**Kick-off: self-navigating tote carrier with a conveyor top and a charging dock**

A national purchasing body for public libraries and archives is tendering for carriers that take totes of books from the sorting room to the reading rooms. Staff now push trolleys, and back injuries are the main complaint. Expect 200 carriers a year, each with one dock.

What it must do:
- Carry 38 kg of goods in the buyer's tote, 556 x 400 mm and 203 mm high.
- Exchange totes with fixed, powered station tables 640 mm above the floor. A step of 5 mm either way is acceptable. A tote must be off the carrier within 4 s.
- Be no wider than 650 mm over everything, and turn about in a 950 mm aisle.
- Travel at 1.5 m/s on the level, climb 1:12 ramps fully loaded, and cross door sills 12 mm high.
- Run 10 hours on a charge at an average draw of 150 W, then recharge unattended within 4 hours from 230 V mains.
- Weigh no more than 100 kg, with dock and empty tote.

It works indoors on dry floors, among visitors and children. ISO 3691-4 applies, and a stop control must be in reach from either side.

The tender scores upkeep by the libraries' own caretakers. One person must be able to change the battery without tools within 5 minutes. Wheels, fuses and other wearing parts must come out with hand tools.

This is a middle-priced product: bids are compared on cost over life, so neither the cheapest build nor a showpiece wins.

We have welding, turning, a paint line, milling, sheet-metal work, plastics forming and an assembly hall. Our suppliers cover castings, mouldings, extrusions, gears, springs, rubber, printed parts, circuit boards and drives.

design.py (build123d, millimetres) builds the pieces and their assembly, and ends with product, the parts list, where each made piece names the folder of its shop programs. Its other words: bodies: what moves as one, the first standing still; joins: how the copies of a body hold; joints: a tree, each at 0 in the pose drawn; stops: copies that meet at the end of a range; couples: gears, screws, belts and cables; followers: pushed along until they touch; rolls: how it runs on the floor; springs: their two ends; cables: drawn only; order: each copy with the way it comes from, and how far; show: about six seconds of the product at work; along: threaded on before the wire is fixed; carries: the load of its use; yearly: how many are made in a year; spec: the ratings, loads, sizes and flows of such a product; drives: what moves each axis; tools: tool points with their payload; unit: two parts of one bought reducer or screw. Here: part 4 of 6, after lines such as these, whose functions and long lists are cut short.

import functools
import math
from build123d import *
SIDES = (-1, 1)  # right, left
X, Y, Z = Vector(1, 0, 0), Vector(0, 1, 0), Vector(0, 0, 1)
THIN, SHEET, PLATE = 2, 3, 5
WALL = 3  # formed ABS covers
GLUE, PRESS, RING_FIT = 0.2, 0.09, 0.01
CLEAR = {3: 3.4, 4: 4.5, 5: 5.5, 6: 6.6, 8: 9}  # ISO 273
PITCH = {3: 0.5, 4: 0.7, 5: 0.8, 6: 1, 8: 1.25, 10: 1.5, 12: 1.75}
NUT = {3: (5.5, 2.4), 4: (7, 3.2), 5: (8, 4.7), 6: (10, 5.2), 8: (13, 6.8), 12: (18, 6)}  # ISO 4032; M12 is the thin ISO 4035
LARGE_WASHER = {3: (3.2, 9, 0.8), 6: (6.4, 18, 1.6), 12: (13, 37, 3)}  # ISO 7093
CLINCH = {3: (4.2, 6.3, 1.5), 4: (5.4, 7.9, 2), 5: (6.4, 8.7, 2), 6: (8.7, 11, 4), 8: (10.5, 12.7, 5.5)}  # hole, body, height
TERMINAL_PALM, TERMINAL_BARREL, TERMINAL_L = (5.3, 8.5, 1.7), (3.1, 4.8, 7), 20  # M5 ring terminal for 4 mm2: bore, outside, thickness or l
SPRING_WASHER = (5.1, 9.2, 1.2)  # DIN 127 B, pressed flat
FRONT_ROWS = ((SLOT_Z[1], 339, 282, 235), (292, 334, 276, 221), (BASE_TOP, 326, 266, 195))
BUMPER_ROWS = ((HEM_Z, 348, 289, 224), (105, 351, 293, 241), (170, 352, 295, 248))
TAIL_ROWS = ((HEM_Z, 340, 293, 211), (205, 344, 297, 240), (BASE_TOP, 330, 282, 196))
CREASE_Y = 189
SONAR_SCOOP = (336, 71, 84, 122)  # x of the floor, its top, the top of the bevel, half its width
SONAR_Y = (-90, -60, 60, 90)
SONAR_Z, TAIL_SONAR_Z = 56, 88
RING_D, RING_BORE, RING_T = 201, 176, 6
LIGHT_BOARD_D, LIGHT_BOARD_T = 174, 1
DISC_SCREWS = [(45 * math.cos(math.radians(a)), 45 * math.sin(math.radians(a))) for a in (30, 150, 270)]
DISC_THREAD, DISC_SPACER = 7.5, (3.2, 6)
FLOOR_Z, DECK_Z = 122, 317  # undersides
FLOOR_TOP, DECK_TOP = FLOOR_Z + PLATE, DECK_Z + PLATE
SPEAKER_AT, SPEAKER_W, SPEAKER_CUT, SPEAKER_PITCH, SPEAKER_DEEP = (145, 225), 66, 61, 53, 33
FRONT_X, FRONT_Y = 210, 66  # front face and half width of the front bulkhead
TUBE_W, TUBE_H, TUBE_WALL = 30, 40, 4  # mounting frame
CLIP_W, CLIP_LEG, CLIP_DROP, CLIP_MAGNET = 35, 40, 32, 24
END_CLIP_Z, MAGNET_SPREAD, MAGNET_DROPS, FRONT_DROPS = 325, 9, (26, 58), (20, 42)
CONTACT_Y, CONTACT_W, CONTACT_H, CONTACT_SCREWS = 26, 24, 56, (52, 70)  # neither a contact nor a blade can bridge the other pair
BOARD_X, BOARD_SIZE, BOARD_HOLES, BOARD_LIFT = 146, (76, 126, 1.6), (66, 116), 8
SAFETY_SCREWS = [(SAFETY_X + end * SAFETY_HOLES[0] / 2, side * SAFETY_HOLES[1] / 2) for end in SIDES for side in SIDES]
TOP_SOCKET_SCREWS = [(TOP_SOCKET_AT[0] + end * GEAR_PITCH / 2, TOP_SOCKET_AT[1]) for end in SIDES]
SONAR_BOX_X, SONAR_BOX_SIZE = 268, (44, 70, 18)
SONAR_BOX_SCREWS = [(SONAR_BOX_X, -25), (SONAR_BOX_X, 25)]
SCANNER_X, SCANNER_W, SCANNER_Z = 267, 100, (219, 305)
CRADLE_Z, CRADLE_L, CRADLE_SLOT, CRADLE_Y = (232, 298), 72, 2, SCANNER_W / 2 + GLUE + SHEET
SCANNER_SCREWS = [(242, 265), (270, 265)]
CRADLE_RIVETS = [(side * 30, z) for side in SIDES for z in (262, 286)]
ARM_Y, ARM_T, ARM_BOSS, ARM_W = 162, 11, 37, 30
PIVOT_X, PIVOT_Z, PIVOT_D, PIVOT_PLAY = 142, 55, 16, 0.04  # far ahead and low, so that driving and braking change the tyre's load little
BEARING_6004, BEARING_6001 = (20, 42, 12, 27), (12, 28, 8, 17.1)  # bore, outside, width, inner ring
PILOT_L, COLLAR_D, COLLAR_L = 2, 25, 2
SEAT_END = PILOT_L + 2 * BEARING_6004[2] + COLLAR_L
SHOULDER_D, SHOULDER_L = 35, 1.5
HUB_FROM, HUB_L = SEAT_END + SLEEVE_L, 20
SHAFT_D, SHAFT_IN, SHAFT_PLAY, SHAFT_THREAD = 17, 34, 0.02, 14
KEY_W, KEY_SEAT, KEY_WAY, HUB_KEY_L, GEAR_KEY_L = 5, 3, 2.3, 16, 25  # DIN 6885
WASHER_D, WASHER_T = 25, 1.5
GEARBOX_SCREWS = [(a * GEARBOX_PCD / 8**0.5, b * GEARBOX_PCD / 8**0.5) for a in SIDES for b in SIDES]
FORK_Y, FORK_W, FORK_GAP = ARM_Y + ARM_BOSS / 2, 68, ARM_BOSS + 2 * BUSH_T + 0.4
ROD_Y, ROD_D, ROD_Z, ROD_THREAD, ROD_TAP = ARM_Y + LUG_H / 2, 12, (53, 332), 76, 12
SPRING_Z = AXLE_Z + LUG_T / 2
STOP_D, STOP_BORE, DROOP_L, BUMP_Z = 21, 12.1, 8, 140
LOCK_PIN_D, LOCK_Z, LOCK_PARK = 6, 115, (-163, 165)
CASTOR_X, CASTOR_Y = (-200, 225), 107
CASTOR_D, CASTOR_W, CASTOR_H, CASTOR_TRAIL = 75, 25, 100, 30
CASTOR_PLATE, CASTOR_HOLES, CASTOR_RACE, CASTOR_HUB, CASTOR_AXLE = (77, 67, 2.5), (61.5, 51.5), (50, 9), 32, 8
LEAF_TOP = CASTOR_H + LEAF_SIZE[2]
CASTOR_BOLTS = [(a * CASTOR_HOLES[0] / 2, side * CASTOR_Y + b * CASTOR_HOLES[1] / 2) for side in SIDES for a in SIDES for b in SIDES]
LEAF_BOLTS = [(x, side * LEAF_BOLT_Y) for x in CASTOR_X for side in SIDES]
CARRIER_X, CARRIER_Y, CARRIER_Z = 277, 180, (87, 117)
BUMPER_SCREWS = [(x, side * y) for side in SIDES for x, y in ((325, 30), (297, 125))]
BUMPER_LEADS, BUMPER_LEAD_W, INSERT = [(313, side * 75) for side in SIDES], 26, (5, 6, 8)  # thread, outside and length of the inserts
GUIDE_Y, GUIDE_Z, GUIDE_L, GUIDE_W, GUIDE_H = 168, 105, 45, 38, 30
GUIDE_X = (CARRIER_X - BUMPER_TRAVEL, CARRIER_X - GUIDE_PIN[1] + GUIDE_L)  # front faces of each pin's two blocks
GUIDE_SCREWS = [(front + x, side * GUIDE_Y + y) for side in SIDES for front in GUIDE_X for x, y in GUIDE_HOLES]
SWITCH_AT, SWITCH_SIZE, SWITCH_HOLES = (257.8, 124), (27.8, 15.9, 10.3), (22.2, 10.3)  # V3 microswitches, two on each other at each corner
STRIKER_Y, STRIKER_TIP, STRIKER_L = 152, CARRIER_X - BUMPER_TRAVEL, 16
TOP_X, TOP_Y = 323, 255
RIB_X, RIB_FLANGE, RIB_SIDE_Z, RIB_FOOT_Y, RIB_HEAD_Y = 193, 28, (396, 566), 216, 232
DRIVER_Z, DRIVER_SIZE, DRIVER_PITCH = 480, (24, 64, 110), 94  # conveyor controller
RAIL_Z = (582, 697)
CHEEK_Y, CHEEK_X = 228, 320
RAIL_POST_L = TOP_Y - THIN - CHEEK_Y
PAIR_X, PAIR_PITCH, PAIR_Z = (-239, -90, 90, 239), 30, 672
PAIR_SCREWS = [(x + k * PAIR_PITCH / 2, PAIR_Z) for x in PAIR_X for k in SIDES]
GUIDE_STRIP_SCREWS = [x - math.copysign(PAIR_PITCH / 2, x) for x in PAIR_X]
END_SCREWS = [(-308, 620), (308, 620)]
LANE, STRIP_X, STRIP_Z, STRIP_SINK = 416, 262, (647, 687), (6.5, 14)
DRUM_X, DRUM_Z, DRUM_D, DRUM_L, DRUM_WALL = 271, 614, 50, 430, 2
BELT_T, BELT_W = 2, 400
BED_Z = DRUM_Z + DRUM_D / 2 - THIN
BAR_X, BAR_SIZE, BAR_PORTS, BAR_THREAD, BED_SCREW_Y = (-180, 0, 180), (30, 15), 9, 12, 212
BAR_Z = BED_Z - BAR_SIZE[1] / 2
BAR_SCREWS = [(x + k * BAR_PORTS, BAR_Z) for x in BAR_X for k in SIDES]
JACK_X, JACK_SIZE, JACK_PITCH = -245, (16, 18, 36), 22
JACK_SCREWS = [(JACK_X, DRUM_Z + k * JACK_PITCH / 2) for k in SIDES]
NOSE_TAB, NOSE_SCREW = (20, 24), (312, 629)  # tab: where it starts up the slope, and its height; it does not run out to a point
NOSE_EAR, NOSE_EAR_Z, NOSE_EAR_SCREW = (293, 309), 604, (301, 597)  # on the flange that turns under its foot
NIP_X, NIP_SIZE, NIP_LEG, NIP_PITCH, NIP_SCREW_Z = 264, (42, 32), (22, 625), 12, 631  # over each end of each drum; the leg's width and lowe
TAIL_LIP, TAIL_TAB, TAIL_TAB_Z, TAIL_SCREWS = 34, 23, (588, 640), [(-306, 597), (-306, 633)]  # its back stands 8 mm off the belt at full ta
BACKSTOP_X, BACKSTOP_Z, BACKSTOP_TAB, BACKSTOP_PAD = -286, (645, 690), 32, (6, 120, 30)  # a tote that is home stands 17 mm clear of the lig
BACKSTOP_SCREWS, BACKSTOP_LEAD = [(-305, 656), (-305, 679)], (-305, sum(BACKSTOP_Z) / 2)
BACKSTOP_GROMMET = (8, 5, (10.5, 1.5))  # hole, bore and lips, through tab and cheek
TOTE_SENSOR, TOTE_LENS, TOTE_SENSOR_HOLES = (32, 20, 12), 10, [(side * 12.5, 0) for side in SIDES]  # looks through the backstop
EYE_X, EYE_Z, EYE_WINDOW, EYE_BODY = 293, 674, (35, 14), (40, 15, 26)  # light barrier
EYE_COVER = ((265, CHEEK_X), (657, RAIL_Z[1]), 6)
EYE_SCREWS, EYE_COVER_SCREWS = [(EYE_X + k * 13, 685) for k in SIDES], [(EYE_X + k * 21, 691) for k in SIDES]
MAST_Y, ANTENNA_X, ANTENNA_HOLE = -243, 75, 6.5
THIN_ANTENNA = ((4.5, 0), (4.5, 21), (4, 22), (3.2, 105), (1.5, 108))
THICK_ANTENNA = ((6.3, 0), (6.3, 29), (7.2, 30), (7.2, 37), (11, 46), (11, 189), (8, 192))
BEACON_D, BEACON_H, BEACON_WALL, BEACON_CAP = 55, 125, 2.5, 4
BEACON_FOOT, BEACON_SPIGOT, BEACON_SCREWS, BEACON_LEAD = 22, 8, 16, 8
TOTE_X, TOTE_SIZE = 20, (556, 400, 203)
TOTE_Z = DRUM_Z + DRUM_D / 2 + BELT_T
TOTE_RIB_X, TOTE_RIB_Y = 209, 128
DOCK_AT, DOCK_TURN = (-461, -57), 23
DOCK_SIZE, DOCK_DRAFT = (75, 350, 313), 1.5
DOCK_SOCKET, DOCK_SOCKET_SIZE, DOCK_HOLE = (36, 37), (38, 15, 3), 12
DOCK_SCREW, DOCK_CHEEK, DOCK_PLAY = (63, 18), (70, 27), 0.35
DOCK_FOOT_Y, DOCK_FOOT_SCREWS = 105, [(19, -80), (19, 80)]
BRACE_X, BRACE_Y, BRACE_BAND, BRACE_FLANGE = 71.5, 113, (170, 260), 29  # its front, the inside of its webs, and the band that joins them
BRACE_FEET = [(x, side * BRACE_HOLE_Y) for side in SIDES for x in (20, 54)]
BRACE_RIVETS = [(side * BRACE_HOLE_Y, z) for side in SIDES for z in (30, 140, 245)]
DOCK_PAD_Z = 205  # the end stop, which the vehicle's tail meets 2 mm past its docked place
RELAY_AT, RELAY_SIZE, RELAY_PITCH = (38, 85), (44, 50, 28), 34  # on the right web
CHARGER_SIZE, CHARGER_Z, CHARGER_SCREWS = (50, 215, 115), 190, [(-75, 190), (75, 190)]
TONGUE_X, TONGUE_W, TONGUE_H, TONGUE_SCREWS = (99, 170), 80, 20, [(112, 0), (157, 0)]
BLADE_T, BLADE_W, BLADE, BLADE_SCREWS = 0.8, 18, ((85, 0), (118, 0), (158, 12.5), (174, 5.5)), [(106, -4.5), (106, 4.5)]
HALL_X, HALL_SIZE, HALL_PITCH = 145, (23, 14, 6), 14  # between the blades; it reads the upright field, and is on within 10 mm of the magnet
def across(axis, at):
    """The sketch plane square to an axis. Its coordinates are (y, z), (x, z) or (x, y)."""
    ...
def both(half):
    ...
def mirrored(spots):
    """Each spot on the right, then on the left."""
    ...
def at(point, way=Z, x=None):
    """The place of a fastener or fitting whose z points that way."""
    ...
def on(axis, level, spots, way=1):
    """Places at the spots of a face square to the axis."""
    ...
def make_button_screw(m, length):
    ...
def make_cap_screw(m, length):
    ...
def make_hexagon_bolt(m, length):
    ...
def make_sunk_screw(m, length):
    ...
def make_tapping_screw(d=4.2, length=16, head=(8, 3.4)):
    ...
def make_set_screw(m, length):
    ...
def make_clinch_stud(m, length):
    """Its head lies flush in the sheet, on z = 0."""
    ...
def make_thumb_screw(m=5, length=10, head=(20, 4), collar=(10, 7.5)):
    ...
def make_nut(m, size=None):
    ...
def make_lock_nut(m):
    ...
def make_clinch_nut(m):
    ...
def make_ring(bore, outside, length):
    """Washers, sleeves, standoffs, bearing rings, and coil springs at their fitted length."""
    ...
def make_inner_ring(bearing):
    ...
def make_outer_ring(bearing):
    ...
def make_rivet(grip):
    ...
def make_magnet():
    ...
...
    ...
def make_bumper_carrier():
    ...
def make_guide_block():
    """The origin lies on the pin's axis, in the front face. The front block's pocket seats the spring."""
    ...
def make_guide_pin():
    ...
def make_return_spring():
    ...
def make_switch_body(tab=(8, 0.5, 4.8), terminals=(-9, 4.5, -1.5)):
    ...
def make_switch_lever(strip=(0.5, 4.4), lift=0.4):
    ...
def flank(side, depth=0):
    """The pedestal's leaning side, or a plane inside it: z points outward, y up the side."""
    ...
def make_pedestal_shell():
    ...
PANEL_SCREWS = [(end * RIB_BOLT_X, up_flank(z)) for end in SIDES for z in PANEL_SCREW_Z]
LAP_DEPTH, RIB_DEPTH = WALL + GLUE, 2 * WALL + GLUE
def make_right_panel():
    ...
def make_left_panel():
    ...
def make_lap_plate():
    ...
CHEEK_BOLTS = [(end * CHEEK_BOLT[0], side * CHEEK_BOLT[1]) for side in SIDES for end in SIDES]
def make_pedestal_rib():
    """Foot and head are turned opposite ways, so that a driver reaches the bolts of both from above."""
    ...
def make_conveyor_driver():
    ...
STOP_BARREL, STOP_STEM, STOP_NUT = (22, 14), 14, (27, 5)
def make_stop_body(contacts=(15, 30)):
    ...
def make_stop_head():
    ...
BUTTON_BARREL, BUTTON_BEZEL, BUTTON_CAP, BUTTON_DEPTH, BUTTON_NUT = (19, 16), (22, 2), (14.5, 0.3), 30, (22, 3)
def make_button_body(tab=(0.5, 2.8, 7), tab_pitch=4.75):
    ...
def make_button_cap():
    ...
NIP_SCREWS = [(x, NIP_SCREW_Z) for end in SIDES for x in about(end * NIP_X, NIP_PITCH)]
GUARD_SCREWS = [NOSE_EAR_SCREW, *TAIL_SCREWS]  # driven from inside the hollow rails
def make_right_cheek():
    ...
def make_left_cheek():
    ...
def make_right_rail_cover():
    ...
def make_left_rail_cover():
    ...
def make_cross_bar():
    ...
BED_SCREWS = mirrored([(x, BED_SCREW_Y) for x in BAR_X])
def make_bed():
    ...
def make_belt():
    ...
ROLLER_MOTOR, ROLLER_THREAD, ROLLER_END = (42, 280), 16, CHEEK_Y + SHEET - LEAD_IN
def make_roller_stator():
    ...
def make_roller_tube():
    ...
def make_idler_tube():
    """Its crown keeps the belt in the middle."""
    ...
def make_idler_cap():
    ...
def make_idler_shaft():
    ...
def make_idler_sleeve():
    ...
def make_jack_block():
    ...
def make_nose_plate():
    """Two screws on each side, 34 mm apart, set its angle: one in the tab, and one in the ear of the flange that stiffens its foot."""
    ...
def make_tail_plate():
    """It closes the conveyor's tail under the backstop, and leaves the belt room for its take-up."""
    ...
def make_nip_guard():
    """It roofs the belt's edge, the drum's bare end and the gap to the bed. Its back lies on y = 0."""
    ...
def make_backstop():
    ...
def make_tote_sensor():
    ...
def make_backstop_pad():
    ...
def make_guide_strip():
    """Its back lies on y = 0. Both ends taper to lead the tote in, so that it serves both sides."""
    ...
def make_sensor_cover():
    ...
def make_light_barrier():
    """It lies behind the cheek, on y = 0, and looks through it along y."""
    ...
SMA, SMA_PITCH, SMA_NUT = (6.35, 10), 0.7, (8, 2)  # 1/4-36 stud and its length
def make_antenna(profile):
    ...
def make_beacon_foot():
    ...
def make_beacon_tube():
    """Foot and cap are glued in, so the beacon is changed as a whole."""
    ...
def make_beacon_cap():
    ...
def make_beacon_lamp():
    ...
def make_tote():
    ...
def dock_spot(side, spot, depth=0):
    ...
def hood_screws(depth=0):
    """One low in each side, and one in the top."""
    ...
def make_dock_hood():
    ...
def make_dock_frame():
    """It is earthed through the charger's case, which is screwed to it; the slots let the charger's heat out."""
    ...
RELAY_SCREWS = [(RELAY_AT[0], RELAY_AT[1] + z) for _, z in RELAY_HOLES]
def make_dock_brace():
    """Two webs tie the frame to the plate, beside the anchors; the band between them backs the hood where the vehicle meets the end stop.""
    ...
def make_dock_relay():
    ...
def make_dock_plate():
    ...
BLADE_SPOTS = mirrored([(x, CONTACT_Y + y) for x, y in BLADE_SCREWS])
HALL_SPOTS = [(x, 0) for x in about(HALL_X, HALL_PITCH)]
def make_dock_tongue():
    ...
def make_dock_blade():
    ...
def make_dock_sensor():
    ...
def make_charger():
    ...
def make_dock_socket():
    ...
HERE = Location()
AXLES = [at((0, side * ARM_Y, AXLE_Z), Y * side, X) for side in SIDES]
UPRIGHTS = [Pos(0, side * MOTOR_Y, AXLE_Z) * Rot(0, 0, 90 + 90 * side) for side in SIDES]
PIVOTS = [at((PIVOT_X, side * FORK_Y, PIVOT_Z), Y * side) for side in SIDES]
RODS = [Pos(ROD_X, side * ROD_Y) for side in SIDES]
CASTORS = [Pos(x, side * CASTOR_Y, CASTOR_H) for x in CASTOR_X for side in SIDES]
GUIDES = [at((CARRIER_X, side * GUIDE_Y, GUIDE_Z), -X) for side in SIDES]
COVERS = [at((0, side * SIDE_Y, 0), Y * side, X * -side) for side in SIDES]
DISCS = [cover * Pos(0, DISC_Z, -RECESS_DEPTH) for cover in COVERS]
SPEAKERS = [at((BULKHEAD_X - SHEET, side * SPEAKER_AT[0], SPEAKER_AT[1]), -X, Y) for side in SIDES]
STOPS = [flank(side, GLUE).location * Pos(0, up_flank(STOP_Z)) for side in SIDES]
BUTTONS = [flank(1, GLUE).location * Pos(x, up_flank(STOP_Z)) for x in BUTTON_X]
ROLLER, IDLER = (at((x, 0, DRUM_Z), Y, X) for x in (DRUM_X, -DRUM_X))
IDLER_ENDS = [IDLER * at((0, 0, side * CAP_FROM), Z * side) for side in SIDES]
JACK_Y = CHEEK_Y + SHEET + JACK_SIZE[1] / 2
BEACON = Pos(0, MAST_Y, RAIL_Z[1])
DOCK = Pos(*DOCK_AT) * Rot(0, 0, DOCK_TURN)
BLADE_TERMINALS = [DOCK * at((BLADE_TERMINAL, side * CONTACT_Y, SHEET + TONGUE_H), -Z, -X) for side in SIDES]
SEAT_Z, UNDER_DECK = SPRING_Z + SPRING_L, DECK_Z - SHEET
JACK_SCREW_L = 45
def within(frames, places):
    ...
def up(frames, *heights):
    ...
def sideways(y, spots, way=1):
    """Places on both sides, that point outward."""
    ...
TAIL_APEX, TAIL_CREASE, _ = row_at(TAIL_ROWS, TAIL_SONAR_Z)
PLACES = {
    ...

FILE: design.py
    "Unit screw": on(Z, DECK_TOP + SHEET, SAFETY_SCREWS + TOP_SOCKET_SCREWS),
    "Sonar module": [Pos(SONAR_BOX_X, 0, FLOOR_TOP)],
    "Module screw": on(Z, FLOOR_Z, SONAR_BOX_SCREWS, -1),
    "Scanner cradle": [Pos(FRONT_X, 0)],
    "Cradle rivet": on(X, FRONT_X + SHEET, CRADLE_RIVETS),
    "Laser scanner": [Pos(SCANNER_X, 0)],
    "Scanner screw": sideways(CRADLE_Y, SCANNER_SCREWS),
    "Speaker": SPEAKERS,
    "Speaker screw": within(SPEAKERS, on(Z, SHEET, [(y, z - SPEAKER_AT[1]) for y, z in SPEAKER_SCREWS])),
    # Drive modules
    "Swing arm": AXLES[:1],
    "Left swing arm": AXLES[1:],
    "Pivot bush": within(PIVOTS, [at((0, 0, k * ARM_BOSS / 2), Z * k) for k in SIDES]),
    "Pivot fork": [Pos(PIVOT_X, side * FORK_Y, PIVOT_Z) for side in SIDES],
    "Fork screw": on(Z, FLOOR_TOP, FORK_SPOTS),
    "Pivot pin": PIVOTS,
    "Circlip": within(PIVOTS, [at((0, 0, k * FORK_W / 2), Z * k) for k in SIDES]),
    "Wheel shaft": AXLES,
    "Wheel bearing inner ring": up(AXLES, PILOT_L, COLLAR_Z[1]),
    "Wheel bearing outer ring": up(AXLES, PILOT_L, COLLAR_Z[1]),
    "Gear key": within(AXLES, [at((0, SHAFT_D / 2 - KEY_SEAT, KEYS[0][0]), Y, Z)]),
    "Hub key": within(AXLES, [at((0, SHAFT_D / 2 - KEY_SEAT, KEYS[1][0]), Y, Z)]),
    "Seal sleeve": up(AXLES, SEAT_END),
    "Shaft seal": up(AXLES, SEAT_END + SHOULDER_L),
    "Wheel hub": AXLES,
    "Tyre": AXLES,
    "Hub washer": up(AXLES, HUB_FROM + HUB_L),
    "Hub screw": up(AXLES, HUB_FROM + HUB_L + WASHER_T),
    "Gearbox case": UPRIGHTS,
    "Gearbox output": AXLES,
    "Gearbox pinion": UPRIGHTS,
    "Motor stator": UPRIGHTS,
    "Motor rotor": UPRIGHTS,
    "Brake body": UPRIGHTS,
    "Brake disc": up(UPRIGHTS, MOTOR_TOP + AIR),
    "Encoder case": UPRIGHTS,
    "Encoder disc": up(UPRIGHTS, BRAKE_TOP + PLATE),
    "Gearbox screw": within(AXLES, on(Z, ARM_T, GEARBOX_SCREWS)),
    "Spring rod": RODS,
    "Rod nut": up(RODS, DECK_TOP, DECK_Z - NUT[12][1]),
    "Preload nut": up(RODS, SEAT_Z + LARGE_WASHER[12][2], SEAT_Z + LARGE_WASHER[12][2] + NUT[12][1]),
    "Seat washer": up(RODS, SEAT_Z),
    "Wheel spring": up(RODS, SPRING_Z),
    "Bump stop": up(RODS, BUMP_Z),
    "Droop stop": up(RODS, ROD_Z[0]),
    "Rod washer": up(RODS, ROD_Z[0] - WASHER_T),
    "Rod screw": within(RODS, [at((0, 0, ROD_Z[0] - WASHER_T), -Z)]),
    "Transit pin": on(Z, FLOOR_TOP, mirrored([LOCK_PARK])),
    # Castors
    "Castor leaf": [Pos(x, 0, CASTOR_H) for x in CASTOR_X],
    "Leaf block": [Pos(x, 0, LEAF_TOP) for x in CASTOR_X],
    "Leaf bolt": on(Z, CASTOR_H, LEAF_BOLTS, -1),
    "Leaf nut": on(Z, FLOOR_TOP, LEAF_BOLTS),
    "Castor plate": CASTORS,
    "Castor fork": CASTORS,
    "Castor wheel": CASTORS,
    "Castor bolt": within([Pos(x, 0) for x in CASTOR_X], on(Z, CASTOR_H - CASTOR_PLATE[2], CASTOR_BOLTS, -1)),
    "Castor nut": within([Pos(x, 0) for x in CASTOR_X], on(Z, LEAF_TOP, CASTOR_BOLTS)),
    "Leaf buffer": up(CASTORS, FLOOR_Z - CASTOR_H),
    # Bumper
    "Bumper": [HERE],
    "Bumper carrier": [HERE],
    "Bumper rib": [HERE],
    "Bumper insert": on(Z, CARRIER_Z[0] + SHEET, BUMPER_SCREWS, -1),
    "Bumper screw": on(Z, CARRIER_Z[0], BUMPER_SCREWS, -1),
    "Carrier grommet": on(Z, CARRIER_Z[0] + SHEET, BUMPER_LEADS),
    "Guide block": [Pos(x, side * GUIDE_Y, GUIDE_Z) for side in SIDES for x in GUIDE_X],
    "Guide screw": on(Z, FLOOR_TOP, GUIDE_SCREWS),
    "Guide pin": GUIDES,
    "Guide nut": within(GUIDES, [at((0, 0, -SHEET), -Z)]),
    "Return spring": GUIDES,
    "Bumper switch": SWITCHES,
    "Switch lever": SWITCHES,
    "Switch screw": on(Z, FLOOR_TOP + 2 * SWITCH_SIZE[2], SWITCH_SCREWS),
    "Striker": on(X, STRIKER_TIP + STRIKER_L, STRIKER_SPOTS),
    "Striker nut": on(X, CARRIER_X + SHEET, STRIKER_SPOTS),
    "Front sonar": [sonar_place(SONAR_SCOOP[0], scoop_radius(BUMPER_ROWS, SONAR_SCOOP), y, SONAR_Z) for y in SONAR_Y],
    # Covers
    "Right side cover": COVERS[:1],
    "Left side cover": COVERS[1:],
    "Right hatch": COVERS[:1],
    "Left hatch": COVERS[1:],
    "Front cover": [HERE],
    "Tail band": [TAIL],
    "Rear cover": [TAIL],
    "Battery cover": [TAIL],
    "Rear sonar": [TAIL * sonar_place(TAIL_APEX, arc_radius(TAIL_APEX, TAIL_CREASE, CREASE_Y), y, TAIL_SONAR_Z) for y in SONAR_Y],
    "Hatch magnet": [magnet_on(clip, 0, CLIP_MAGNET) for clip in SIDE_CLIPS[0][::4]],
    "Side magnet": [magnet_on(clip, y, CLIP_MAGNET) for k in (0, 1) for clip in SIDE_CLIPS[0][4 * k + 1 : 4 * k + 4] + SIDE_CLIPS[1][2 * k : 2 * k + 2] for y in both(MAGNET_SPREAD)],
    "Front magnet": end_magnets(FRONT_CLIPS, 0, FRONT_DROPS),
    "Band magnet": end_magnets(BAND_CLIPS, 1, MAGNET_DROPS[:1]),
    "Rear magnet": end_magnets(BAND_CLIPS, 1, MAGNET_DROPS[1:]) + end_magnets(FOOT_CLIPS, 1, [CLIP_MAGNET], 0),
    "Door magnet": end_magnets(BAND_CLIPS, -1, MAGNET_DROPS[1:]) + end_magnets(FOOT_CLIPS, -1, [CLIP_MAGNET], 0),
    "Cover peg": [*[peg_on(clip, y) for k in (0, 1) for clip, y in zip(SIDE_CLIPS[0][4 * k + 1 : 4 * k + 4 : 2], both(MAGNET_SPREAD))],
                  *[peg_on(clip, y) for clip in SIDE_CLIPS[0][::4] for y in both(MAGNET_SPREAD)],
                  *end_pegs(FRONT_CLIPS, 1, FRONT_ROWS), *end_pegs(BAND_CLIPS, 1, TAIL_ROWS), *end_pegs(FOOT_CLIPS, 1, TAIL_ROWS, 0), *end_pegs(FOOT_CLIPS, -1, TAIL_ROWS, 0)],
    "Light board": DISCS,
    "Light ring": DISCS,
    "Light disc": up(DISCS, RING_T),
    "Disc spacer": within(DISCS, on(Z, LIGHT_BOARD_T, DISC_SCREWS)),
    "Disc washer": within(DISCS, on(Z, -WALL, DISC_SCREWS, -1)),
    "Disc screw": within(DISCS, on(Z, -WALL - LARGE_WASHER[3][2], DISC_SCREWS, -1)),
    # Pedestal
    "Pedestal rib": [HERE, TAIL],
    "Pedestal shell": [HERE, TAIL],
    "Lap plate": [end * flank(side, LAP_DEPTH + WALL / 2).location * Rot(0, 90 + 90 * side, 0) for end in (HERE, TAIL) for side in SIDES],
    "Right panel": [flank(-1, LAP_DEPTH).location],
    "Left panel": [flank(1, LAP_DEPTH).location],
    "Panel screw": within([flank(side, GLUE).location for side in SIDES], on(Z, 0, PANEL_SCREWS)),
    "Panel nut": within([flank(side, RIB_DEPTH + SHEET).location for side in SIDES], on(Z, 0, PANEL_SCREWS, -1)),
    "Stop button body": STOPS,
    "Stop button head": STOPS,
    "Stop button nut": within(STOPS, [at((0, 0, -SHEET), -Z)]),
    "Power button body": BUTTONS[:1],
    "Power button cap": BUTTONS[:1],
    "Brake button body": BUTTONS[1:2],
    "Brake button cap": BUTTONS[1:2],
    "Reset button body": BUTTONS[2:],
    "Reset button cap": BUTTONS[2:],
    "Button nut": within(BUTTONS, [at((0, 0, -SHEET), -Z)]),
    "Conveyor driver": [at((RIB_X - SHEET, 0, DRIVER_Z), -X, Z)],
    "Driver screw": on(X, RIB_X, [(0, DRIVER_Z + z) for z, _ in DRIVER_HOLES]),
    # Conveyor
    "Right cheek": [Pos(0, -CHEEK_Y)],
    "Left cheek": [Pos(0, CHEEK_Y)],
    "Cheek screw": on(Z, RAIL_Z[0] + SHEET, CHEEK_BOLTS),
    "Cheek nut": on(Z, RAIL_Z[0] - SHEET, CHEEK_BOLTS, -1),
    "Right rail cover": [Pos(0, -TOP_Y)],
    "Left rail cover": [TAIL * Pos(0, -TOP_Y)],
    "Rail standoff": sideways(CHEEK_Y, PAIR_SCREWS),
    "Rail screw": sideways(TOP_Y, PAIR_SCREWS),
    "End standoff": sideways(CHEEK_Y, END_SCREWS),
    "End screw": sideways(TOP_Y, END_SCREWS),
    "Cross bar": [Pos(x, 0, BAR_Z) for x in BAR_X],
    "Bar screw": sideways(CHEEK_Y + SHEET, BAR_SCREWS),
    "Bed": [Pos(0, 0, BED_Z)],
    "Bed screw": on(Z, BED_Z + THIN, BED_SCREWS),
    "Belt": [Pos(0, 0, DRUM_Z)],
    "Roller stator": [ROLLER],
    "Roller tube": [ROLLER],
    "Roller washer": sideways(CHEEK_Y + SHEET, [(DRUM_X, DRUM_Z)]),
    "Roller screw": sideways(CHEEK_Y + SHEET + WASHER_T, [(DRUM_X, DRUM_Z)]),
    "Idler shaft": [IDLER],
    "Idler tube": [IDLER],
    "Idler cap": IDLER_ENDS,
    "Idler bearing inner ring": IDLER_ENDS,
    "Idler bearing outer ring": IDLER_ENDS,
    "Idler sleeve": up(IDLER_ENDS, BEARING_6001[2]),
    "Jack block": [Pos(JACK_X, side * JACK_Y, DRUM_Z) for side in SIDES],
    "Jack block screw": sideways(CHEEK_Y, JACK_SCREWS, -1),
    "Jack screw": on(X, (BEARING_6001[0] + RING_FIT) / 2 - DRUM_X + JACK_SCREW_L, [(side * JACK_Y, DRUM_Z) for side in SIDES]),
    "Jack nut": on(X, JACK_X + JACK_SIZE[0] / 2, [(side * JACK_Y, DRUM_Z) for side in SIDES]),
    "Nip guard": [Pos(x, side * CHEEK_Y) * Rot(0, 0, 90 + 90 * side) for side in SIDES for x in both(NIP_X)],
    "Nip guard screw": sideways(CHEEK_Y - THIN, NIP_SCREWS, -1),
    "Nose plate": [HERE],
    "Nose screw": sideways(CHEEK_Y - THIN, [NOSE_SCREW], -1),
    "Nose nut": sideways(CHEEK_Y - THIN, [NOSE_EAR_SCREW], -1),
    "Tail plate": [HERE],
    "Tail nut": sideways(CHEEK_Y - THIN, TAIL_SCREWS, -1),
    "Guard screw": sideways(CHEEK_Y + SHEET, GUARD_SCREWS),
    "Backstop": [Pos(BACKSTOP_X, 0)],
    "Backstop pad": [at((BACKSTOP_X, side * TOTE_RIB_Y, sum(BACKSTOP_Z) / 2), X, Y) for side in SIDES],
    "Tote sensor": [at((BACKSTOP_X - SHEET, 0, BACKSTOP_LEAD[1]), -X, Y)],
    "Tote sensor screw": on(X, BACKSTOP_X, [(y, BACKSTOP_LEAD[1]) for y, _ in TOTE_SENSOR_HOLES]),
    "Backstop grommet": on(Y, SHEET - CHEEK_Y, [BACKSTOP_LEAD]),
    "Backstop screw": sideways(CHEEK_Y - SHEET, BACKSTOP_SCREWS, -1),
    "Backstop nut": sideways(CHEEK_Y + SHEET, BACKSTOP_SCREWS),
    "Guide strip": [Pos(0, side * CHEEK_Y) * Rot(0, 0, 90 + 90 * side) for side in SIDES],
    "Strip screw": sideways(LANE / 2 + STRIP_SINK[1], [(x, PAIR_Z) for x in GUIDE_STRIP_SCREWS], -1),
    "Light barrier": [Pos(EYE_X, side * (CHEEK_Y + SHEET)) * Rot(0, 0, 90 + 90 * side) for side in SIDES],
    "Sensor cover": [at((0, side * (CHEEK_Y - EYE_COVER[2] / 2), 0), -Y, X) for side in SIDES],
    "Barrier screw": sideways(CHEEK_Y - EYE_COVER[2], EYE_SCREWS, -1),
    "Sensor cover screw": sideways(CHEEK_Y - EYE_COVER[2], EYE_COVER_SCREWS, -1),
    "Thin antenna": [Pos(-ANTENNA_X, MAST_Y, RAIL_Z[1])],
    "Thick antenna": [Pos(ANTENNA_X, MAST_Y, RAIL_Z[1])],
    "Antenna nut": on(Z, RAIL_Z[1] - THIN, [(x, MAST_Y) for x in both(ANTENNA_X)], -1),
    "Beacon foot": [BEACON],
    "Beacon tube": up([BEACON], THIN),
    "Beacon lamp": up([BEACON], BEACON_FOOT),
    "Beacon cap": [BEACON * at((0, 0, BEACON_H), -Z)],
    "Beacon screw": on(Z, RAIL_Z[1] - THIN, [(x, MAST_Y) for x in both(BEACON_SCREWS)], -1),
    "Tote": [Pos(TOTE_X, 0, TOTE_Z)],
    # Dock
    "Dock plate": [DOCK],
    "Dock frame": [DOCK],
    "Dock brace": [DOCK],
    "Brace nut": within([DOCK], on(Z, 2 * SHEET, BRACE_FEET)),
    "Brace rivet": within([DOCK], on(X, 0, BRACE_RIVETS, -1)),
    "Brace grommet": within([DOCK], on(Y, -BRACE_Y - SHEET, [DOCK_SOCKET], -1)),
    "Dock relay": [DOCK * at((RELAY_AT[0], -BRACE_Y, RELAY_AT[1]), Y, X)],
    "Relay screw": within([DOCK], on(Y, -BRACE_Y - SHEET, RELAY_SCREWS, -1)),
    "Dock foot screw": within([DOCK], on(Z, 0, DOCK_FOOT_SCREWS + BRACE_FEET, -1)),
    "Dock foot nut": within([DOCK], on(Z, SHEET + THIN, DOCK_FOOT_SCREWS)),
    "Dock hood": [DOCK],
    "Dock pad": [DOCK * at((DOCK_SIZE[0], 0, DOCK_PAD_Z), X, Y)],
    "Hood screw": within([DOCK], hood_screws()),
    "Hood nut": within(within([DOCK], hood_screws(WALL + DOCK_PLAY + THIN)), [Rot(180, 0, 0)]),
    "Dock socket": [DOCK * dock_spot(-1, DOCK_SOCKET)],
    "Socket nut": [DOCK * dock_spot(-1, DOCK_SOCKET, WALL) * Rot(180, 0, 0)],
    "Charger": [DOCK * at((THIN, 0, CHARGER_Z), X, Y)],
    "Charger screw": within([DOCK], on(X, 0, CHARGER_SCREWS, -1)),
    "Dock tongue": up([DOCK], SHEET),
    "Tongue screw": within([DOCK], on(Z, 0, TONGUE_SCREWS, -1)),
    "Dock blade": [DOCK * Pos(0, side * CONTACT_Y, SHEET + TONGUE_H) for side in SIDES],
    "Blade screw": within([DOCK], on(Z, SHEET + TONGUE_H + BLADE_T, BLADE_SPOTS)),
    "Terminal screw": within(BLADE_TERMINALS, [at((0, 0, -BLADE_T), -Z)]),
    "Blade terminal": BLADE_TERMINALS,
    "Blade washer": up(BLADE_TERMINALS, TERMINAL_PALM[2]),
    "Blade nut": up(BLADE_TERMINALS, TERMINAL_PALM[2] + SPRING_WASHER[2]),
    "Dock sensor": up([DOCK], SHEET + TONGUE_H),
    "Dock sensor screw": within([DOCK], on(Z, SHEET + TONGUE_H + HALL_SIZE[2], HALL_SPOTS)),
}


def copies(name, piece):
    return [place * piece for place in PLACES[name]]


if __name__ == "__main__":
    assembly = Compound(children=[
        *copies("Floor plate", make_floor_plate()),  # Floor plate
        *copies("Right wall", make_right_wall()),  # Right wall
        *copies("Left wall", make_left_wall()),  # Left wall
        *copies("Rear bulkhead", make_rear_bulkhead()),  # Rear bulkhead
        *copies("Front bulkhead", make_front_bulkhead()),  # Front bulkhead
        *copies("Right wing", make_right_wing()),  # Right wing
        *copies("Left wing", make_left_wing()),  # Left wing
        *copies("Slot floor", make_slot_floor()),  # Slot floor
        *copies("Slot roof", make_slot_roof()),  # Slot roof
        *copies("Deck", make_deck()),  # Deck
        *copies("Floor rivet", make_rivet(PLATE + SHEET)),  # Floor rivet
        *copies("Slot screw", make_button_screw(4, 8)),  # Slot screw
        *copies("Slot nut", make_clinch_nut(4)),  # Slot nut
        *copies("Deck screw", make_button_screw(5, 12)),  # Deck screw
        *copies("Wall nut", make_clinch_nut(5)),  # Wall nut
        *copies("Rear bulkhead nut", make_clinch_nut(5)),  # Rear bulkhead nut
        *copies("Wing clinch nut", make_clinch_nut(5)),  # Wing clinch nut
        *copies("Front bulkhead nut", make_clinch_nut(5)),  # Front bulkhead nut
        *copies("Wall grommet", make_grommet(SHEET)),  # Wall grommet
        *copies("Bulkhead grommet", make_grommet(SHEET)),  # Bulkhead grommet
        *copies("Floor grommet", make_grommet(PLATE)),  # Floor grommet
        *copies("End tube", make_end_tube()),  # End tube
        *copies("Front tube", make_front_tube()),  # Front tube
        *copies("Side tube", make_side_tube()),  # Side tube
        *copies("Rear tube", make_rear_tube()),  # Rear tube
        *copies("Frame sleeve", make_frame_sleeve()),  # Frame sleeve
        *copies("Frame washer", make_ring(*LARGE_WASHER[6])),  # Frame washer
        *copies("Frame bolt", make_cap_screw(6, 55)),  # Frame bolt
        *copies("Frame nut", make_clinch_nut(6)),  # Frame nut
        *copies("Upper clip", make_side_clip()),  # Upper clip
        *copies("Lower clip", make_side_clip()),  # Lower clip
        *copies("End clip", make_end_clip()),  # End clip
        *copies("Foot clip", make_foot_clip()),  # Foot clip
        *copies("Clip screw", make_button_screw(6, 16)),  # Clip screw
        *copies("Clip nut", make_lock_nut(6)),  # Clip nut
        *copies("Frame rivet", make_rivet(THIN + TUBE_WALL)),  # Frame rivet
        *copies("Foot rivet", make_rivet(PLATE + THIN)),  # Foot rivet
        *copies("Runner", make_runner()),  # Runner
        *copies("Runner screw", make_tapping_screw()),  # Runner screw
        *copies("Battery keeper", make_battery_keeper()),  # Battery keeper
        *copies("Keeper screw", make_tapping_screw()),  # Keeper screw
        *copies("Battery", make_battery()),  # Battery
        *copies("Battery socket", make_battery_socket()),  # Battery socket
        *copies("Socket pole", make_socket_pole()),  # Socket pole
        *copies("Socket screw", make_button_screw(5, 12)),  # Socket screw
        *copies("Battery door", make_battery_door()),  # Battery door
        *copies("Battery pad", make_battery_pad()),  # Battery pad
        *copies("Door screw", make_thumb_screw()),  # Door screw
        *copies("Door nut", make_clinch_nut(5)),  # Door nut
        *copies("Contact block", make_contact_block()),  # Contact block
        *copies("Block screw", make_button_screw(6, 20)),  # Block screw
        *copies("Charging contact", make_charging_contact()),  # Charging contact
        *copies("Contact screw", make_button_screw(5, 12)),  # Contact screw
        *copies("Contact stud", make_clinch_stud(5, 12)),  # Contact stud
        *copies("Contact terminal", make_ring_terminal()),  # Contact terminal
        *copies("Contact washer", make_ring(*SPRING_WASHER)),  # Contact washer
        *copies("Contact nut", make_nut(5)),  # Contact nut
        *copies("Docking magnet", make_magnet()),  # Docking magnet
        *copies("Charging diode", make_charging_diode()),  # Charging diode
        *copies("Diode screw", make_button_screw(4, 12)),  # Diode screw
        *copies("Contactor", make_contactor()),  # Contactor
        *copies("Main fuse", make_main_fuse()),  # Main fuse
        *copies("Switchgear stud", make_clinch_stud(4, 12)),  # Switchgear stud
        *copies("Switchgear nut", make_lock_nut(4)),  # Switchgear nut
        *copies("Controller case", make_controller_case()),  # Controller case
        *copies("Controller lid", make_controller_lid()),  # Controller lid
        *copies("Case screw", make_button_screw(5, 12)),  # Case screw
        *copies("Lid grommet", make_grommet(THIN)),  # Lid grommet
        *copies("Amplifier", make_amplifier()),  # Amplifier
        *copies("Amplifier screw", make_button_screw(4, 8)),  # Amplifier screw
        *copies("Power board", make_power_board()),  # Power board
        *copies("Board standoff", make_ring(3, CLINCH[3][0], BOARD_LIFT)),  # Board standoff
        *copies("Board screw", make_button_screw(3, 6)),  # Board screw
        *copies("Computer", make_computer()),  # Computer
        *copies("Computer screw", make_button_screw(4, 8)),  # Computer screw
        *copies("Safety controller", make_safety_controller()),  # Safety controller
        *copies("Top socket", make_top_socket()),  # Top socket
        *copies("Unit screw", make_button_screw(4, 8)),  # Unit screw
        *copies("Sonar module", make_sonar_module()),  # Sonar module
        *copies("Module screw", make_button_screw(5, 12)),  # Module screw
        *copies("Scanner cradle", make_scanner_cradle()),  # Scanner cradle
        *copies("Cradle rivet", make_rivet(2 * SHEET)),  # Cradle rivet
        *copies("Laser scanner", make_scanner()),  # Laser scanner
        *copies("Scanner screw", make_button_screw(5, 12)),  # Scanner screw
        *copies("Speaker", make_speaker()),  # Speaker
        *copies("Speaker screw", make_button_screw(3, 6)),  # Speaker screw
        *copies("Swing arm", make_swing_arm()),  # Swing arm

        *copies("Left swing arm", make_left_swing_arm()),  # Left swing arm
        *copies("Pivot bush", make_bush()),  # Pivot bush
        *copies("Pivot fork", make_pivot_fork()),  # Pivot fork
        *copies("Fork screw", make_sunk_screw(6, 16)),  # Fork screw
        *copies("Pivot pin", make_pivot_pin()),  # Pivot pin
        *copies("Circlip", make_circlip()),  # Circlip
        *copies("Wheel shaft", make_wheel_shaft()),  # Wheel shaft
        *copies("Wheel bearing inner ring", make_inner_ring(BEARING_6004)),  # Wheel bearing inner ring
        *copies("Wheel bearing outer ring", make_outer_ring(BEARING_6004)),  # Wheel bearing outer ring
        *copies("Gear key", make_key(GEAR_KEY_L)),  # Gear key
        *copies("Hub key", make_key(HUB_KEY_L)),  # Hub key
        *copies("Seal sleeve", make_seal_sleeve()),  # Seal sleeve
        *copies("Shaft seal", make_shaft_seal()),  # Shaft seal
        *copies("Wheel hub", make_wheel_hub()),  # Wheel hub
        *copies("Tyre", make_tyre()),  # Tyre
        *copies("Hub washer", make_ring(CLEAR[6], WASHER_D, WASHER_T)),  # Hub washer
        *copies("Hub screw", make_button_screw(6, 12)),  # Hub screw
        *copies("Gearbox case", make_gearbox_case()),  # Gearbox case
        *copies("Gearbox output", make_gearbox_output()),  # Gearbox output
        *copies("Gearbox pinion", make_gearbox_pinion()),  # Gearbox pinion
        *copies("Motor stator", make_motor_stator()),  # Motor stator
        *copies("Motor rotor", make_motor_rotor()),  # Motor rotor
        *copies("Brake body", make_brake_body()),  # Brake body
        *copies("Brake disc", make_ring(MOTOR_SHAFT, *BRAKE_DISC)),  # Brake disc
        *copies("Encoder case", make_encoder_case()),  # Encoder case
        *copies("Encoder disc", make_ring(MOTOR_SHAFT, *CODE_DISC)),  # Encoder disc
        *copies("Gearbox screw", make_cap_screw(6, 20)),  # Gearbox screw
        *copies("Spring rod", make_spring_rod()),  # Spring rod
        *copies("Rod nut", make_nut(12)),  # Rod nut
        *copies("Preload nut", make_nut(12)),  # Preload nut
        *copies("Seat washer", make_ring(*LARGE_WASHER[12])),  # Seat washer
        *copies("Wheel spring", make_wheel_spring()),  # Wheel spring
        *copies("Bump stop", make_bump_stop()),  # Bump stop
        *copies("Droop stop", make_droop_stop()),  # Droop stop
        *copies("Rod washer", make_ring(CLEAR[6], WASHER_D, WASHER_T)),  # Rod washer
        *copies("Rod screw", make_cap_screw(6, 12)),  # Rod screw
        *copies("Transit pin", make_transit_pin()),  # Transit pin
        *copies("Castor leaf", make_castor_leaf()),  # Castor leaf
        *copies("Leaf block", make_leaf_block()),  # Leaf block
        *copies("Leaf bolt", make_button_screw(8, 35)),  # Leaf bolt
        *copies("Leaf nut", make_clinch_nut(8)),  # Leaf nut
        *copies("Castor plate", make_castor_plate()),  # Castor plate
        *copies("Castor fork", make_castor_fork()),  # Castor fork
        *copies("Castor wheel", make_castor_wheel()),  # Castor wheel
        *copies("Castor bolt", make_button_screw(8, 16)),  # Castor bolt
        *copies("Castor nut", make_lock_nut(8)),  # Castor nut
        *copies("Leaf buffer", make_buffer()),  # Leaf buffer
        *copies("Bumper", make_bumper()),  # Bumper
        *copies("Bumper carrier", make_bumper_carrier()),  # Bumper carrier
        *copies("Bumper rib", make_bumper_rib()),  # Bumper rib
        *copies("Bumper insert", make_insert()),  # Bumper insert
        *copies("Bumper screw", make_button_screw(5, 10)),  # Bumper screw
        *copies("Carrier grommet", make_grommet(SHEET)),  # Carrier grommet
        *copies("Guide block", make_guide_block()),  # Guide block
        *copies("Guide screw", make_button_screw(4, 16)),  # Guide screw
        *copies("Guide pin", make_guide_pin()),  # Guide pin
        *copies("Guide nut", make_lock_nut(8)),  # Guide nut
        *copies("Return spring", make_return_spring()),  # Return spring
        *copies("Bumper switch", make_switch_body()),  # Bumper switch
        *copies("Switch lever", make_switch_lever()),  # Switch lever
        *copies("Switch screw", make_button_screw(3, 25)),  # Switch screw
        *copies("Striker", make_set_screw(4, STRIKER_L)),  # Striker
        *copies("Striker nut", make_nut(4)),  # Striker nut
        *copies("Front sonar", make_sonar()),  # Front sonar
        *copies("Right side cover", make_right_side_cover()),  # Right side cover
        *copies("Left side cover", make_left_side_cover()),  # Left side cover
        *copies("Right hatch", make_right_hatch()),  # Right hatch
        *copies("Left hatch", make_left_hatch()),  # Left hatch
        *copies("Front cover", make_front_cover()),  # Front cover
        *copies("Tail band", make_tail_band()),  # Tail band
        *copies("Rear cover", make_rear_cover()),  # Rear cover
        *copies("Battery cover", make_battery_cover()),  # Battery cover
        *copies("Rear sonar", make_sonar()),  # Rear sonar
        *copies("Hatch magnet", make_magnet()),  # Hatch magnet
        *copies("Side magnet", make_magnet()),  # Side magnet
        *copies("Front magnet", make_magnet()),  # Front magnet
        *copies("Band magnet", make_magnet()),  # Band magnet
        *copies("Rear magnet", make_magnet()),  # Rear magnet
        *copies("Door magnet", make_magnet()),  # Door magnet
        *copies("Cover peg", make_cover_peg()),  # Cover peg
        *copies("Light board", make_light_board()),  # Light board
        *copies("Light ring", make_light_ring()),  # Light ring
        *copies("Light disc", make_light_disc()),  # Light disc
        *copies("Disc spacer", make_ring(*DISC_SPACER, RING_T - LIGHT_BOARD_T)),  # Disc spacer
        *copies("Disc washer", make_ring(*LARGE_WASHER[3])),  # Disc washer
        *copies("Disc screw", make_button_screw(3, 16)),  # Disc screw
        *copies("Pedestal rib", make_pedestal_rib()),  # Pedestal rib
        *copies("Pedestal shell", make_pedestal_shell()),  # Pedestal shell
        *copies("Lap plate", make_lap_plate()),  # Lap plate
        *copies("Right panel", make_right_panel()),  # Right panel
        *copies("Left panel", make_left_panel()),  # Left panel
        *copies("Panel screw", make_button_screw(4, 12)),  # Panel screw
        *copies("Panel nut", make_clinch_nut(4)),  # Panel nut
        *copies("Stop button body", make_stop_body()),  # Stop button body
        *copies("Stop button head", make_stop_head()),  # Stop button head
        *copies("Stop button nut", make_nut(STOP_BARREL[0], STOP_NUT)),  # Stop button nut
        *copies("Power button body", make_button_body()),  # Power button body
        *copies("Power button cap", make_button_cap()),  # Power button cap
        *copies("Brake button body", make_button_body()),  # Brake button body
        *copies("Brake button cap", make_button_cap()),  # Brake button cap
        *copies("Reset button body", make_button_body()),  # Reset button body
        *copies("Reset button cap", make_button_cap()),  # Reset button cap
        *copies("Button nut", make_nut(BUTTON_BARREL[0], BUTTON_NUT)),  # Button nut
        *copies("Conveyor driver", make_conveyor_driver()),  # Conveyor driver
        *copies("Driver screw", make_button_screw(4, 10)),  # Driver screw
        *copies("Right cheek", make_right_cheek()),  # Right cheek
        *copies("Left cheek", make_left_cheek()),  # Left cheek
        *copies("Cheek screw", make_button_screw(5, 12)),  # Cheek screw
        *copies("Cheek nut", make_clinch_nut(5)),  # Cheek nut
        *copies("Right rail cover", make_right_rail_cover()),  # Right rail cover
        *copies("Left rail cover", make_left_rail_cover()),  # Left rail cover
        *copies("Rail standoff", make_ring(3, CLINCH[3][0], RAIL_POST_L)),  # Rail standoff
        *copies("Rail screw", make_button_screw(3, 8)),  # Rail screw
        *copies("End standoff", make_ring(6, CLINCH[6][0], RAIL_POST_L)),  # End standoff
        *copies("End screw", make_button_screw(6, 12)),  # End screw
        *copies("Cross bar", make_cross_bar()),  # Cross bar
        *copies("Bar screw", make_button_screw(5, 12)),  # Bar screw
        *copies("Bed", make_bed()),  # Bed
        *copies("Bed screw", make_button_screw(4, 10)),  # Bed screw
        *copies("Belt", make_belt()),  # Belt
        *copies("Roller stator", make_roller_stator()),  # Roller stator
        *copies("Roller tube", make_roller_tube()),  # Roller tube
        *copies("Roller washer", make_ring(CLEAR[6], WASHER_D, WASHER_T)),  # Roller washer
        *copies("Roller screw", make_button_screw(6, 16)),  # Roller screw
        *copies("Idler shaft", make_idler_shaft()),  # Idler shaft
        *copies("Idler tube", make_idler_tube()),  # Idler tube
        *copies("Idler cap", make_idler_cap()),  # Idler cap
        *copies("Idler bearing inner ring", make_inner_ring(BEARING_6001)),  # Idler bearing inner ring
        *copies("Idler bearing outer ring", make_outer_ring(BEARING_6001)),  # Idler bearing outer ring
        *copies("Idler sleeve", make_idler_sleeve()),  # Idler sleeve
        *copies("Jack block", make_jack_block()),  # Jack block
        *copies("Jack block screw", make_button_screw(5, 16)),  # Jack block screw
        *copies("Jack screw", make_hexagon_bolt(5, JACK_SCREW_L)),  # Jack screw
        *copies("Jack nut", make_nut(5)),  # Jack nut
        *copies("Nip guard", make_nip_guard()),  # Nip guard
        *copies("Nip guard screw", make_button_screw(3, 6)),  # Nip guard screw
        *copies("Nose plate", make_nose_plate()),  # Nose plate
        *copies("Nose screw", make_button_screw(3, 6)),  # Nose screw
        *copies("Nose nut", make_clinch_nut(4)),  # Nose nut
        *copies("Tail plate", make_tail_plate()),  # Tail plate
        *copies("Tail nut", make_clinch_nut(4)),  # Tail nut
        *copies("Guard screw", make_button_screw(4, 8)),  # Guard screw
        *copies("Backstop", make_backstop()),  # Backstop
        *copies("Backstop pad", make_backstop_pad()),  # Backstop pad
        *copies("Tote sensor", make_tote_sensor()),  # Tote sensor
        *copies("Tote sensor screw", make_button_screw(3, 8)),  # Tote sensor screw
        *copies("Backstop grommet", make_grommet(2 * SHEET, *BACKSTOP_GROMMET)),  # Backstop grommet
        *copies("Backstop screw", make_button_screw(5, 12)),  # Backstop screw
        *copies("Backstop nut", make_clinch_nut(5)),  # Backstop nut
        *copies("Guide strip", make_guide_strip()),  # Guide strip
        *copies("Strip screw", make_button_screw(3, 16)),  # Strip screw
        *copies("Light barrier", make_light_barrier()),  # Light barrier
        *copies("Sensor cover", make_sensor_cover()),  # Sensor cover
        *copies("Barrier screw", make_button_screw(3, 16)),  # Barrier screw
        *copies("Sensor cover screw", make_button_screw(3, 10)),  # Sensor cover screw
        *copies("Thin antenna", make_antenna(THIN_ANTENNA)),  # Thin antenna
        *copies("Thick antenna", make_antenna(THICK_ANTENNA)),  # Thick antenna
        *copies("Antenna nut", make_nut(SMA[0], SMA_NUT)),  # Antenna nut
        *copies("Beacon foot", make_beacon_foot()),  # Beacon foot
        *copies("Beacon tube", make_beacon_tube()),  # Beacon tube
        *copies("Beacon lamp", make_beacon_lamp()),  # Beacon lamp
        *copies("Beacon cap", make_beacon_cap()),  # Beacon cap
        *copies("Beacon screw", make_button_screw(4, 10)),  # Beacon screw
        *copies("Tote", make_tote()),  # Tote
        *copies("Dock plate", make_dock_plate()),  # Dock plate
        *copies("Dock frame", make_dock_frame()),  # Dock frame
        *copies("Dock brace", make_dock_brace()),  # Dock brace
        *copies("Brace nut", make_clinch_nut(4)),  # Brace nut
        *copies("Brace rivet", make_rivet(THIN + SHEET)),  # Brace rivet
        *copies("Brace grommet", make_grommet(SHEET)),  # Brace grommet
        *copies("Dock relay", make_dock_relay()),  # Dock relay
        *copies("Relay screw", make_button_screw(4, 8)),  # Relay screw
        *copies("Dock foot screw", make_sunk_screw(4, 8)),  # Dock foot screw
        *copies("Dock foot nut", make_clinch_nut(4)),  # Dock foot nut
        *copies("Dock hood", make_dock_hood()),  # Dock hood
        *copies("Dock pad", make_backstop_pad()),  # Dock pad
        *copies("Hood screw", make_button_screw(4, 8)),  # Hood screw
        *copies("Hood nut", make_clinch_nut(4)),  # Hood nut
        *copies("Dock socket", make_dock_socket()),  # Dock socket
        *copies("Socket nut", make_nut(12)),  # Socket nut
        *copies("Charger", make_charger()),  # Charger
        *copies("Charger screw", make_button_screw(4, 8)),  # Charger screw
        *copies("Dock tongue", make_dock_tongue()),  # Dock tongue
        *copies("Tongue screw", make_sunk_screw(4, 12)),  # Tongue screw
        *copies("Dock blade", make_dock_blade()),  # Dock blade
        *copies("Blade screw", make_button_screw(3, 8)),  # Blade screw
        *copies("Terminal screw", make_button_screw(5, 12)),  # Terminal screw
        *copies("Blade terminal", make_ring_terminal()),  # Blade terminal
        *copies("Blade washer", make_ring(*SPRING_WASHER)),  # Blade washer
        *copies("Blade nut", make_nut(5)),  # Blade nut
        *copies("Dock sensor", make_dock_sensor()),  # Dock sensor
        *copies("Dock sensor screw", make_button_screw(3, 12)),  # Dock sensor screw
    ])


# The product's lists

def every(*names):
    return [f"{name}-{n + 1}" for name in names for n in range(len(PLACES[name]))]


def share(k, *names, of=2):
    """The k-th half, or smaller share, of each piece's copies."""
    return [copy for name in names for n, copy in enumerate(every(name)) if n * of // len(PLACES[name]) == k]


def joined(name, hosts, how):
    """The copies of a piece, shared out evenly among their hosts."""
    hosts = every(*hosts) if isinstance(hosts, tuple) else every(hosts)
    return [[copy, host, how] for k, host in enumerate(hosts) for copy in share(k, name, of=len(hosts))]


def rounded(vector):
    return [round(v, 4) + 0 for v in Vector(vector)]


def put(what, way=Z, travel=40, *then):
    course = {"path": [rounded(move) for move in (way * travel, *then)]} if then else {"from": rounded(way), "travel": travel}
    return [{"put": every(what) if isinstance(what, str) else what, **course}]


def fit(name, k=None, way=Z, travel=40, of=2):
    """Copies come in along their own z, or another way of their own; those that come the same way share a step."""
    steps = {}
    for copy, place in zip(every(name), PLACES[name]):
        if k is None or copy in share(k, name, of=of):
            steps.setdefault(tuple(rounded((place * Pos(way)).position - place.position)), []).append(copy)
    return [step for heading, what in steps.items() for step in put(what, heading, travel)]


def group(name, way, travel, *steps):
    """Built aside, then fitted as one."""
    return [{"group": name, "steps": sum(steps, [])}, *put([f"@{name}"], way, travel)]


def each_side(steps):
    return [step for k, side in enumerate(SIDES) for step in steps(k, Y * side, SIDE_NAMES[k])]


def tapped(d, axis, start, end, spots=((0, 0),), male=False, pitch=None):
    ends = [[rounded(across(axis, level).from_local_coords(Vector(spot))) for level in (start, end)] for spot in spots]
    return [{"male": male, "d": d, "pitch": pitch or PITCH[d], "from": a, "to": b} for a, b in ends]


def made(name, material, finish, **more):
    return {"folder": name.lower().replace(" ", "_"), "material": material, "finish": finish, **more}


def bought(name, finish=None, material=None, grams=None, threads=None, **more):
    entry = {"bought": name, "finish": finish, "material": material, "grams": grams, "threads": threads, **more}
    return {word: value for word, value in entry.items() if value}


def hinge(name, base, point, axis, **more):
    return {"name": name, "type": "hinge", "on": base, "moves": name, "at": rounded(point), "axis": rounded(axis), **more}


def slide(name, point, axis, span, **more):
    return {"name": name, "type": "slide", "on": "frame", "moves": name, "at": rounded(point), "axis": rounded(axis), "range": list(span), **more}


SIDE_NAMES = ("Right", "Left")
CASTOR_NAMES = [f"{end} {side}" for end in ("rear", "front") for side in ("right", "left")]
ARMS, BUTTON_NAMES = every("Swing arm", "Left swing arm"), ("Power", "Brake", "Reset")
STOP_NAMES = ("stop button", "left stop button")
LEVER_NAMES = [f"{side} {level} lever" for side in ("right", "left") for level in ("lower", "upper")]
PEGGED = ("Right side cover", "Left side cover", "Right hatch", "Left hatch", "Front cover", "Tail band", "Rear cover", "Battery cover")
SHEET_ALLOY, BAR_ALLOY, TUBE_ALLOY, SHEET_STEEL, POM = "aluminium 5052-H32", "aluminium 6061-T6", "aluminium 6063-T6", "steel DC01", "acetal (POM)"
GREY, OFF_WHITE, PALE, BLACK, ZINC, STAINLESS = "#8f9496 paint", "#d9d8d4 paint", "#ccd5dc paint", "black paint", "zinc steel", "stainless steel"
GEARMOTOR = "servo motor 24 V 200 W 3500 rpm on a right-angle gearbox 20:1, with spring brake 24 V 7 W and 512-line encoder"
MOTOR_ROLLER = "brushless motor roller 50 x 430, 24 V 50 W, with planetary gearbox and 11 mm hexagon stubs, 5 Nm at 0.2 m/s"
BATTERY_SOCKET = "blind-mate battery socket with floating contacts, 2 poles 75 A with two terminals each, and 4 signal pins"
CASTOR = "swivel castor, top plate 77 x 67, 75 x 25 polyurethane, 75 kg"
RING_TERMINAL = bought("bare ring terminal 4 mm2, M5", "tin", "copper, tinned", 1.5)
LOCK_WASHER = bought("spring lock washer M5, DIN 127 B, 5.1 x 9.2 x 1.2", ZINC, "steel", 0.36)
SWITCH = "lever microswitch V3, long lever 50 mm, 5 A 250 V"
LATCHING_BUTTON, MOMENTARY_BUTTON = (f"panel push button 19 mm, {action}, flush, 5 A" for action in ("latching", "momentary"))
BUTTON_THREAD = tapped(BUTTON_BARREL[0], Z, 0, -BUTTON_BARREL[1], male=True, pitch=1)
STOP_BUTTON = "emergency stop button 22 mm, 29 mm head, yellow collar, twist release, 2 NC"
SCANNER_THREADS = [t for side in SIDES for t in tapped(5, Y, side * SCANNER_W / 2, side * (SCANNER_W / 2 - 2 * PLATE), [(x - SCANNER_X, z) for x, z in SCANNER_SCREWS])]
ROLLER_THREADS = [t for side in SIDES for t in tapped(6, Z, side * ROLLER_END, side * (ROLLER_END - ROLLER_THREAD))]
ROD_THREADS = tapped(ROD_D, Z, ROD_Z[1], ROD_Z[1] - ROD_THREAD, male=True) + tapped(6, Z, ROD_Z[0], ROD_Z[0] + ROD_TAP)
SMA_STUD = tapped(SMA[0], Z, 0, -SMA[1], male=True, pitch=SMA_PITCH)
GEARMOTOR_PARTS = ("Gearbox case", "Gearbox output", "Gearbox pinion", "Motor stator", "Motor rotor", "Brake body", "Brake disc", "Encoder case", "Encoder disc")
WHEEL_BEARINGS, IDLER_BEARINGS = ([f"{name} bearing {ring} ring" for ring in ("inner", "outer")] for name in ("Wheel", "Idler"))
FRAME_RING = ["End tube-1", "Front tube-2", "Side tube-2", "Rear tube-2", "End tube-2", "Rear tube-1", "Side tube-1", "Front tube-1"]
DOCK_PIECES, DOCK_AHEAD = list(PLACES)[list(PLACES).index("Dock plate") :], X.rotate(Axis.Z, DOCK_TURN)
MAGNET_CLIPS = [
    ("Hatch magnet", ["Upper clip-1", "Upper clip-5"]),
    ("Side magnet", [clip for k in (0, 1) for clip in share(k, "Upper clip")[1:] + share(k, "Lower clip") for _ in SIDES]),
    ("Front magnet", [clip for clip in share(0, "End clip") for _ in FRONT_DROPS]),
    ("Band magnet", share(1, "End clip")),
    ("Rear magnet", share(1, "End clip") + every("Foot clip")),
    ("Door magnet", share(1, "End clip") + every("Foot clip")),
]
TRIP, OFFER = 700, 240
TOTE_RUN_DEGREES = 360 / (math.pi * (DRUM_D + 2 * BELT_T))  # of the roller, for each mm of belt


def pegs(cover):
    return fit("Cover peg", PEGGED.index(cover), of=len(PEGGED))


def on_rib(k, name, side=0):
    """The copies that lie on the front (0) or the rear rib (1), or on one side of it."""
    return [copy for copy, place in zip(every(name), PLACES[name]) if (place.position.X < 0) == k and place.position.Y * side >= 0]


def bumper_slide():
    guides = [group(f"guide {k + 1}", -X, 40, put(share(k, "Guide pin")), *[put([guide], X, 130) for guide in share(k, "Guide block")[::-1]], fit("Return spring", k, -Z)) for k in (0, 1)]
    return group("slide", -Z, 80, put("Bumper carrier"), fit("Carrier grommet"), *guides, fit("Guide nut"))


def castor_module(k):
    castors = [put(share(n, "Castor plate", "Castor fork", "Castor wheel", of=4), -Z) for n in (2 * k, 2 * k + 1)]
    bolts = [put(share(k, "Castor bolt")[n::2], -Z, 20, Y * side * 40) for n, side in enumerate(SIDES)]
    return group(f"castors {k + 1}", -Z, 40, put(share(k, "Castor leaf")), *castors, *bolts, fit("Castor nut", k), fit("Leaf block", k))


def wall_module(k, out, side):
    wall = group(f"{side} wall", Z, 200, put(f"{side} wall"), fit("Wall nut", k, travel=20), fit("Door nut", k, travel=10), fit("Wall grommet", k),
                 fit("Switchgear stud", k, -Z, 20), put(share(k, "Battery keeper"), -out), fit("Keeper screw", k), fit(("Contactor", "Main fuse")[k]), fit("Switchgear nut", k))
    bulkhead = group(f"{side} bulkhead", Z, 200, put(share(k, "Rear bulkhead")), fit("Rear bulkhead nut", k, travel=20), fit("Speaker", k), fit("Speaker screw", k))
    return wall + bulkhead + group(f"{side} wing", Z, 200, put(f"{side} wing"), fit("Wing clinch nut", k, travel=20), fit("Slot nut", k))


def drive_module(k, out, side):
    shaft = group(f"{side} shaft", -out, 100, put(share(k, "Wheel shaft")), put(share(2 * k, *WHEEL_BEARINGS, of=4), -out, 60),
                  put(share(2 * k + 1, *WHEEL_BEARINGS, of=4), out, 60), fit("Gear key", k))
    wheel = group(f"{side} wheel", out, 60, put(share(k, "Wheel hub")), fit("Tyre", k, travel=60))
    module = group(f"{side} drive", -Z, 260, put([ARMS[k]]), fit("Pivot bush", k), fit("Shaft seal", k), shaft, put(share(k, *GEARMOTOR_PARTS), -out, 60),
                   fit("Gearbox screw", k), fit("Seal sleeve", k), fit("Hub key", k), wheel, fit("Hub washer", k), fit("Hub screw", k))
    strut = group(f"{side} strut", Z, 280, put(share(k, "Spring rod")), *[fit("Preload nut", n, travel=80, of=4) for n in (2 * k, 2 * k + 1)], fit("Rod nut", 2 * k + 1, of=4),
                  fit("Seat washer", k, -Z, 220), fit("Bump stop", k, -Z, 220), fit("Wheel spring", k, -Z, 220))
    return module + fit("Pivot pin", k, travel=90) + fit("Circlip", k, travel=10) + strut + fit("Droop stop", k, -Z) + fit("Rod washer", k, -Z) + fit("Rod screw", k)


def cheek_module(k, out, side):
    return group(f"{side} cheek", out, 40, put(f"{side} cheek"), fit("Rail standoff", k, -Z), fit("End standoff", k, -Z), fit("Backstop nut", k),
                 put(share(k, "Jack block"), out), fit("Jack block screw", k), put(share(k, "Light barrier"), out), put(share(k, "Sensor cover"), -out),
                 fit("Barrier screw", k), fit("Sensor cover screw", k), put(share(k, "Nip guard"), -out), fit("Nip guard screw", k))


def idler_end(k, out, side):
    return group(f"{side} idler cap", out, 60, put(share(k, "Idler cap")), put(share(k, *IDLER_BEARINGS), -out)) + fit("Idler sleeve", k)


def side_module(k, out, side):
    cover = group(f"{side} side", out, 40, put(f"{side} side cover"), fit("Side magnet", k, -Z), pegs(f"{side} side cover"), fit("Light board", k), fit("Disc spacer", k),
                  fit("Light ring", k), fit("Light disc", k), fit("Disc washer", k), fit("Disc screw", k))
    return cover + group(f"{side} hatch", out, 40, put(f"{side} hatch"), fit("Hatch magnet", k, -Z), pegs(f"{side} hatch"))


def charging_contact(k, out, side):
    return group(f"{side} contact", -X, 40, put(share(k, "Charging contact")), fit("Contact stud", k, -Z, 20), *[fit(f"Contact {name}", k) for name in ("terminal", "washer", "nut")])


def dock_blade(k, out, side):
    return group(f"{side} blade", Z, 40, put(share(k, "Dock blade")), fit("Terminal screw", k), *[fit(f"Blade {name}", k) for name in ("terminal", "washer", "nut")])


def pedestal_rib(k):
    nuts = [put(on_rib(k, "Panel nut", side), -flank(side).z_dir, 10) for side in SIDES]
    driver = [] if k else [fit("Conveyor driver"), fit("Driver screw")]
    return group(f"rib {k + 1}", Z, 40, put(share(k, "Pedestal rib")), *nuts, put(on_rib(k, "Cheek nut"), -Z, 20), *driver)
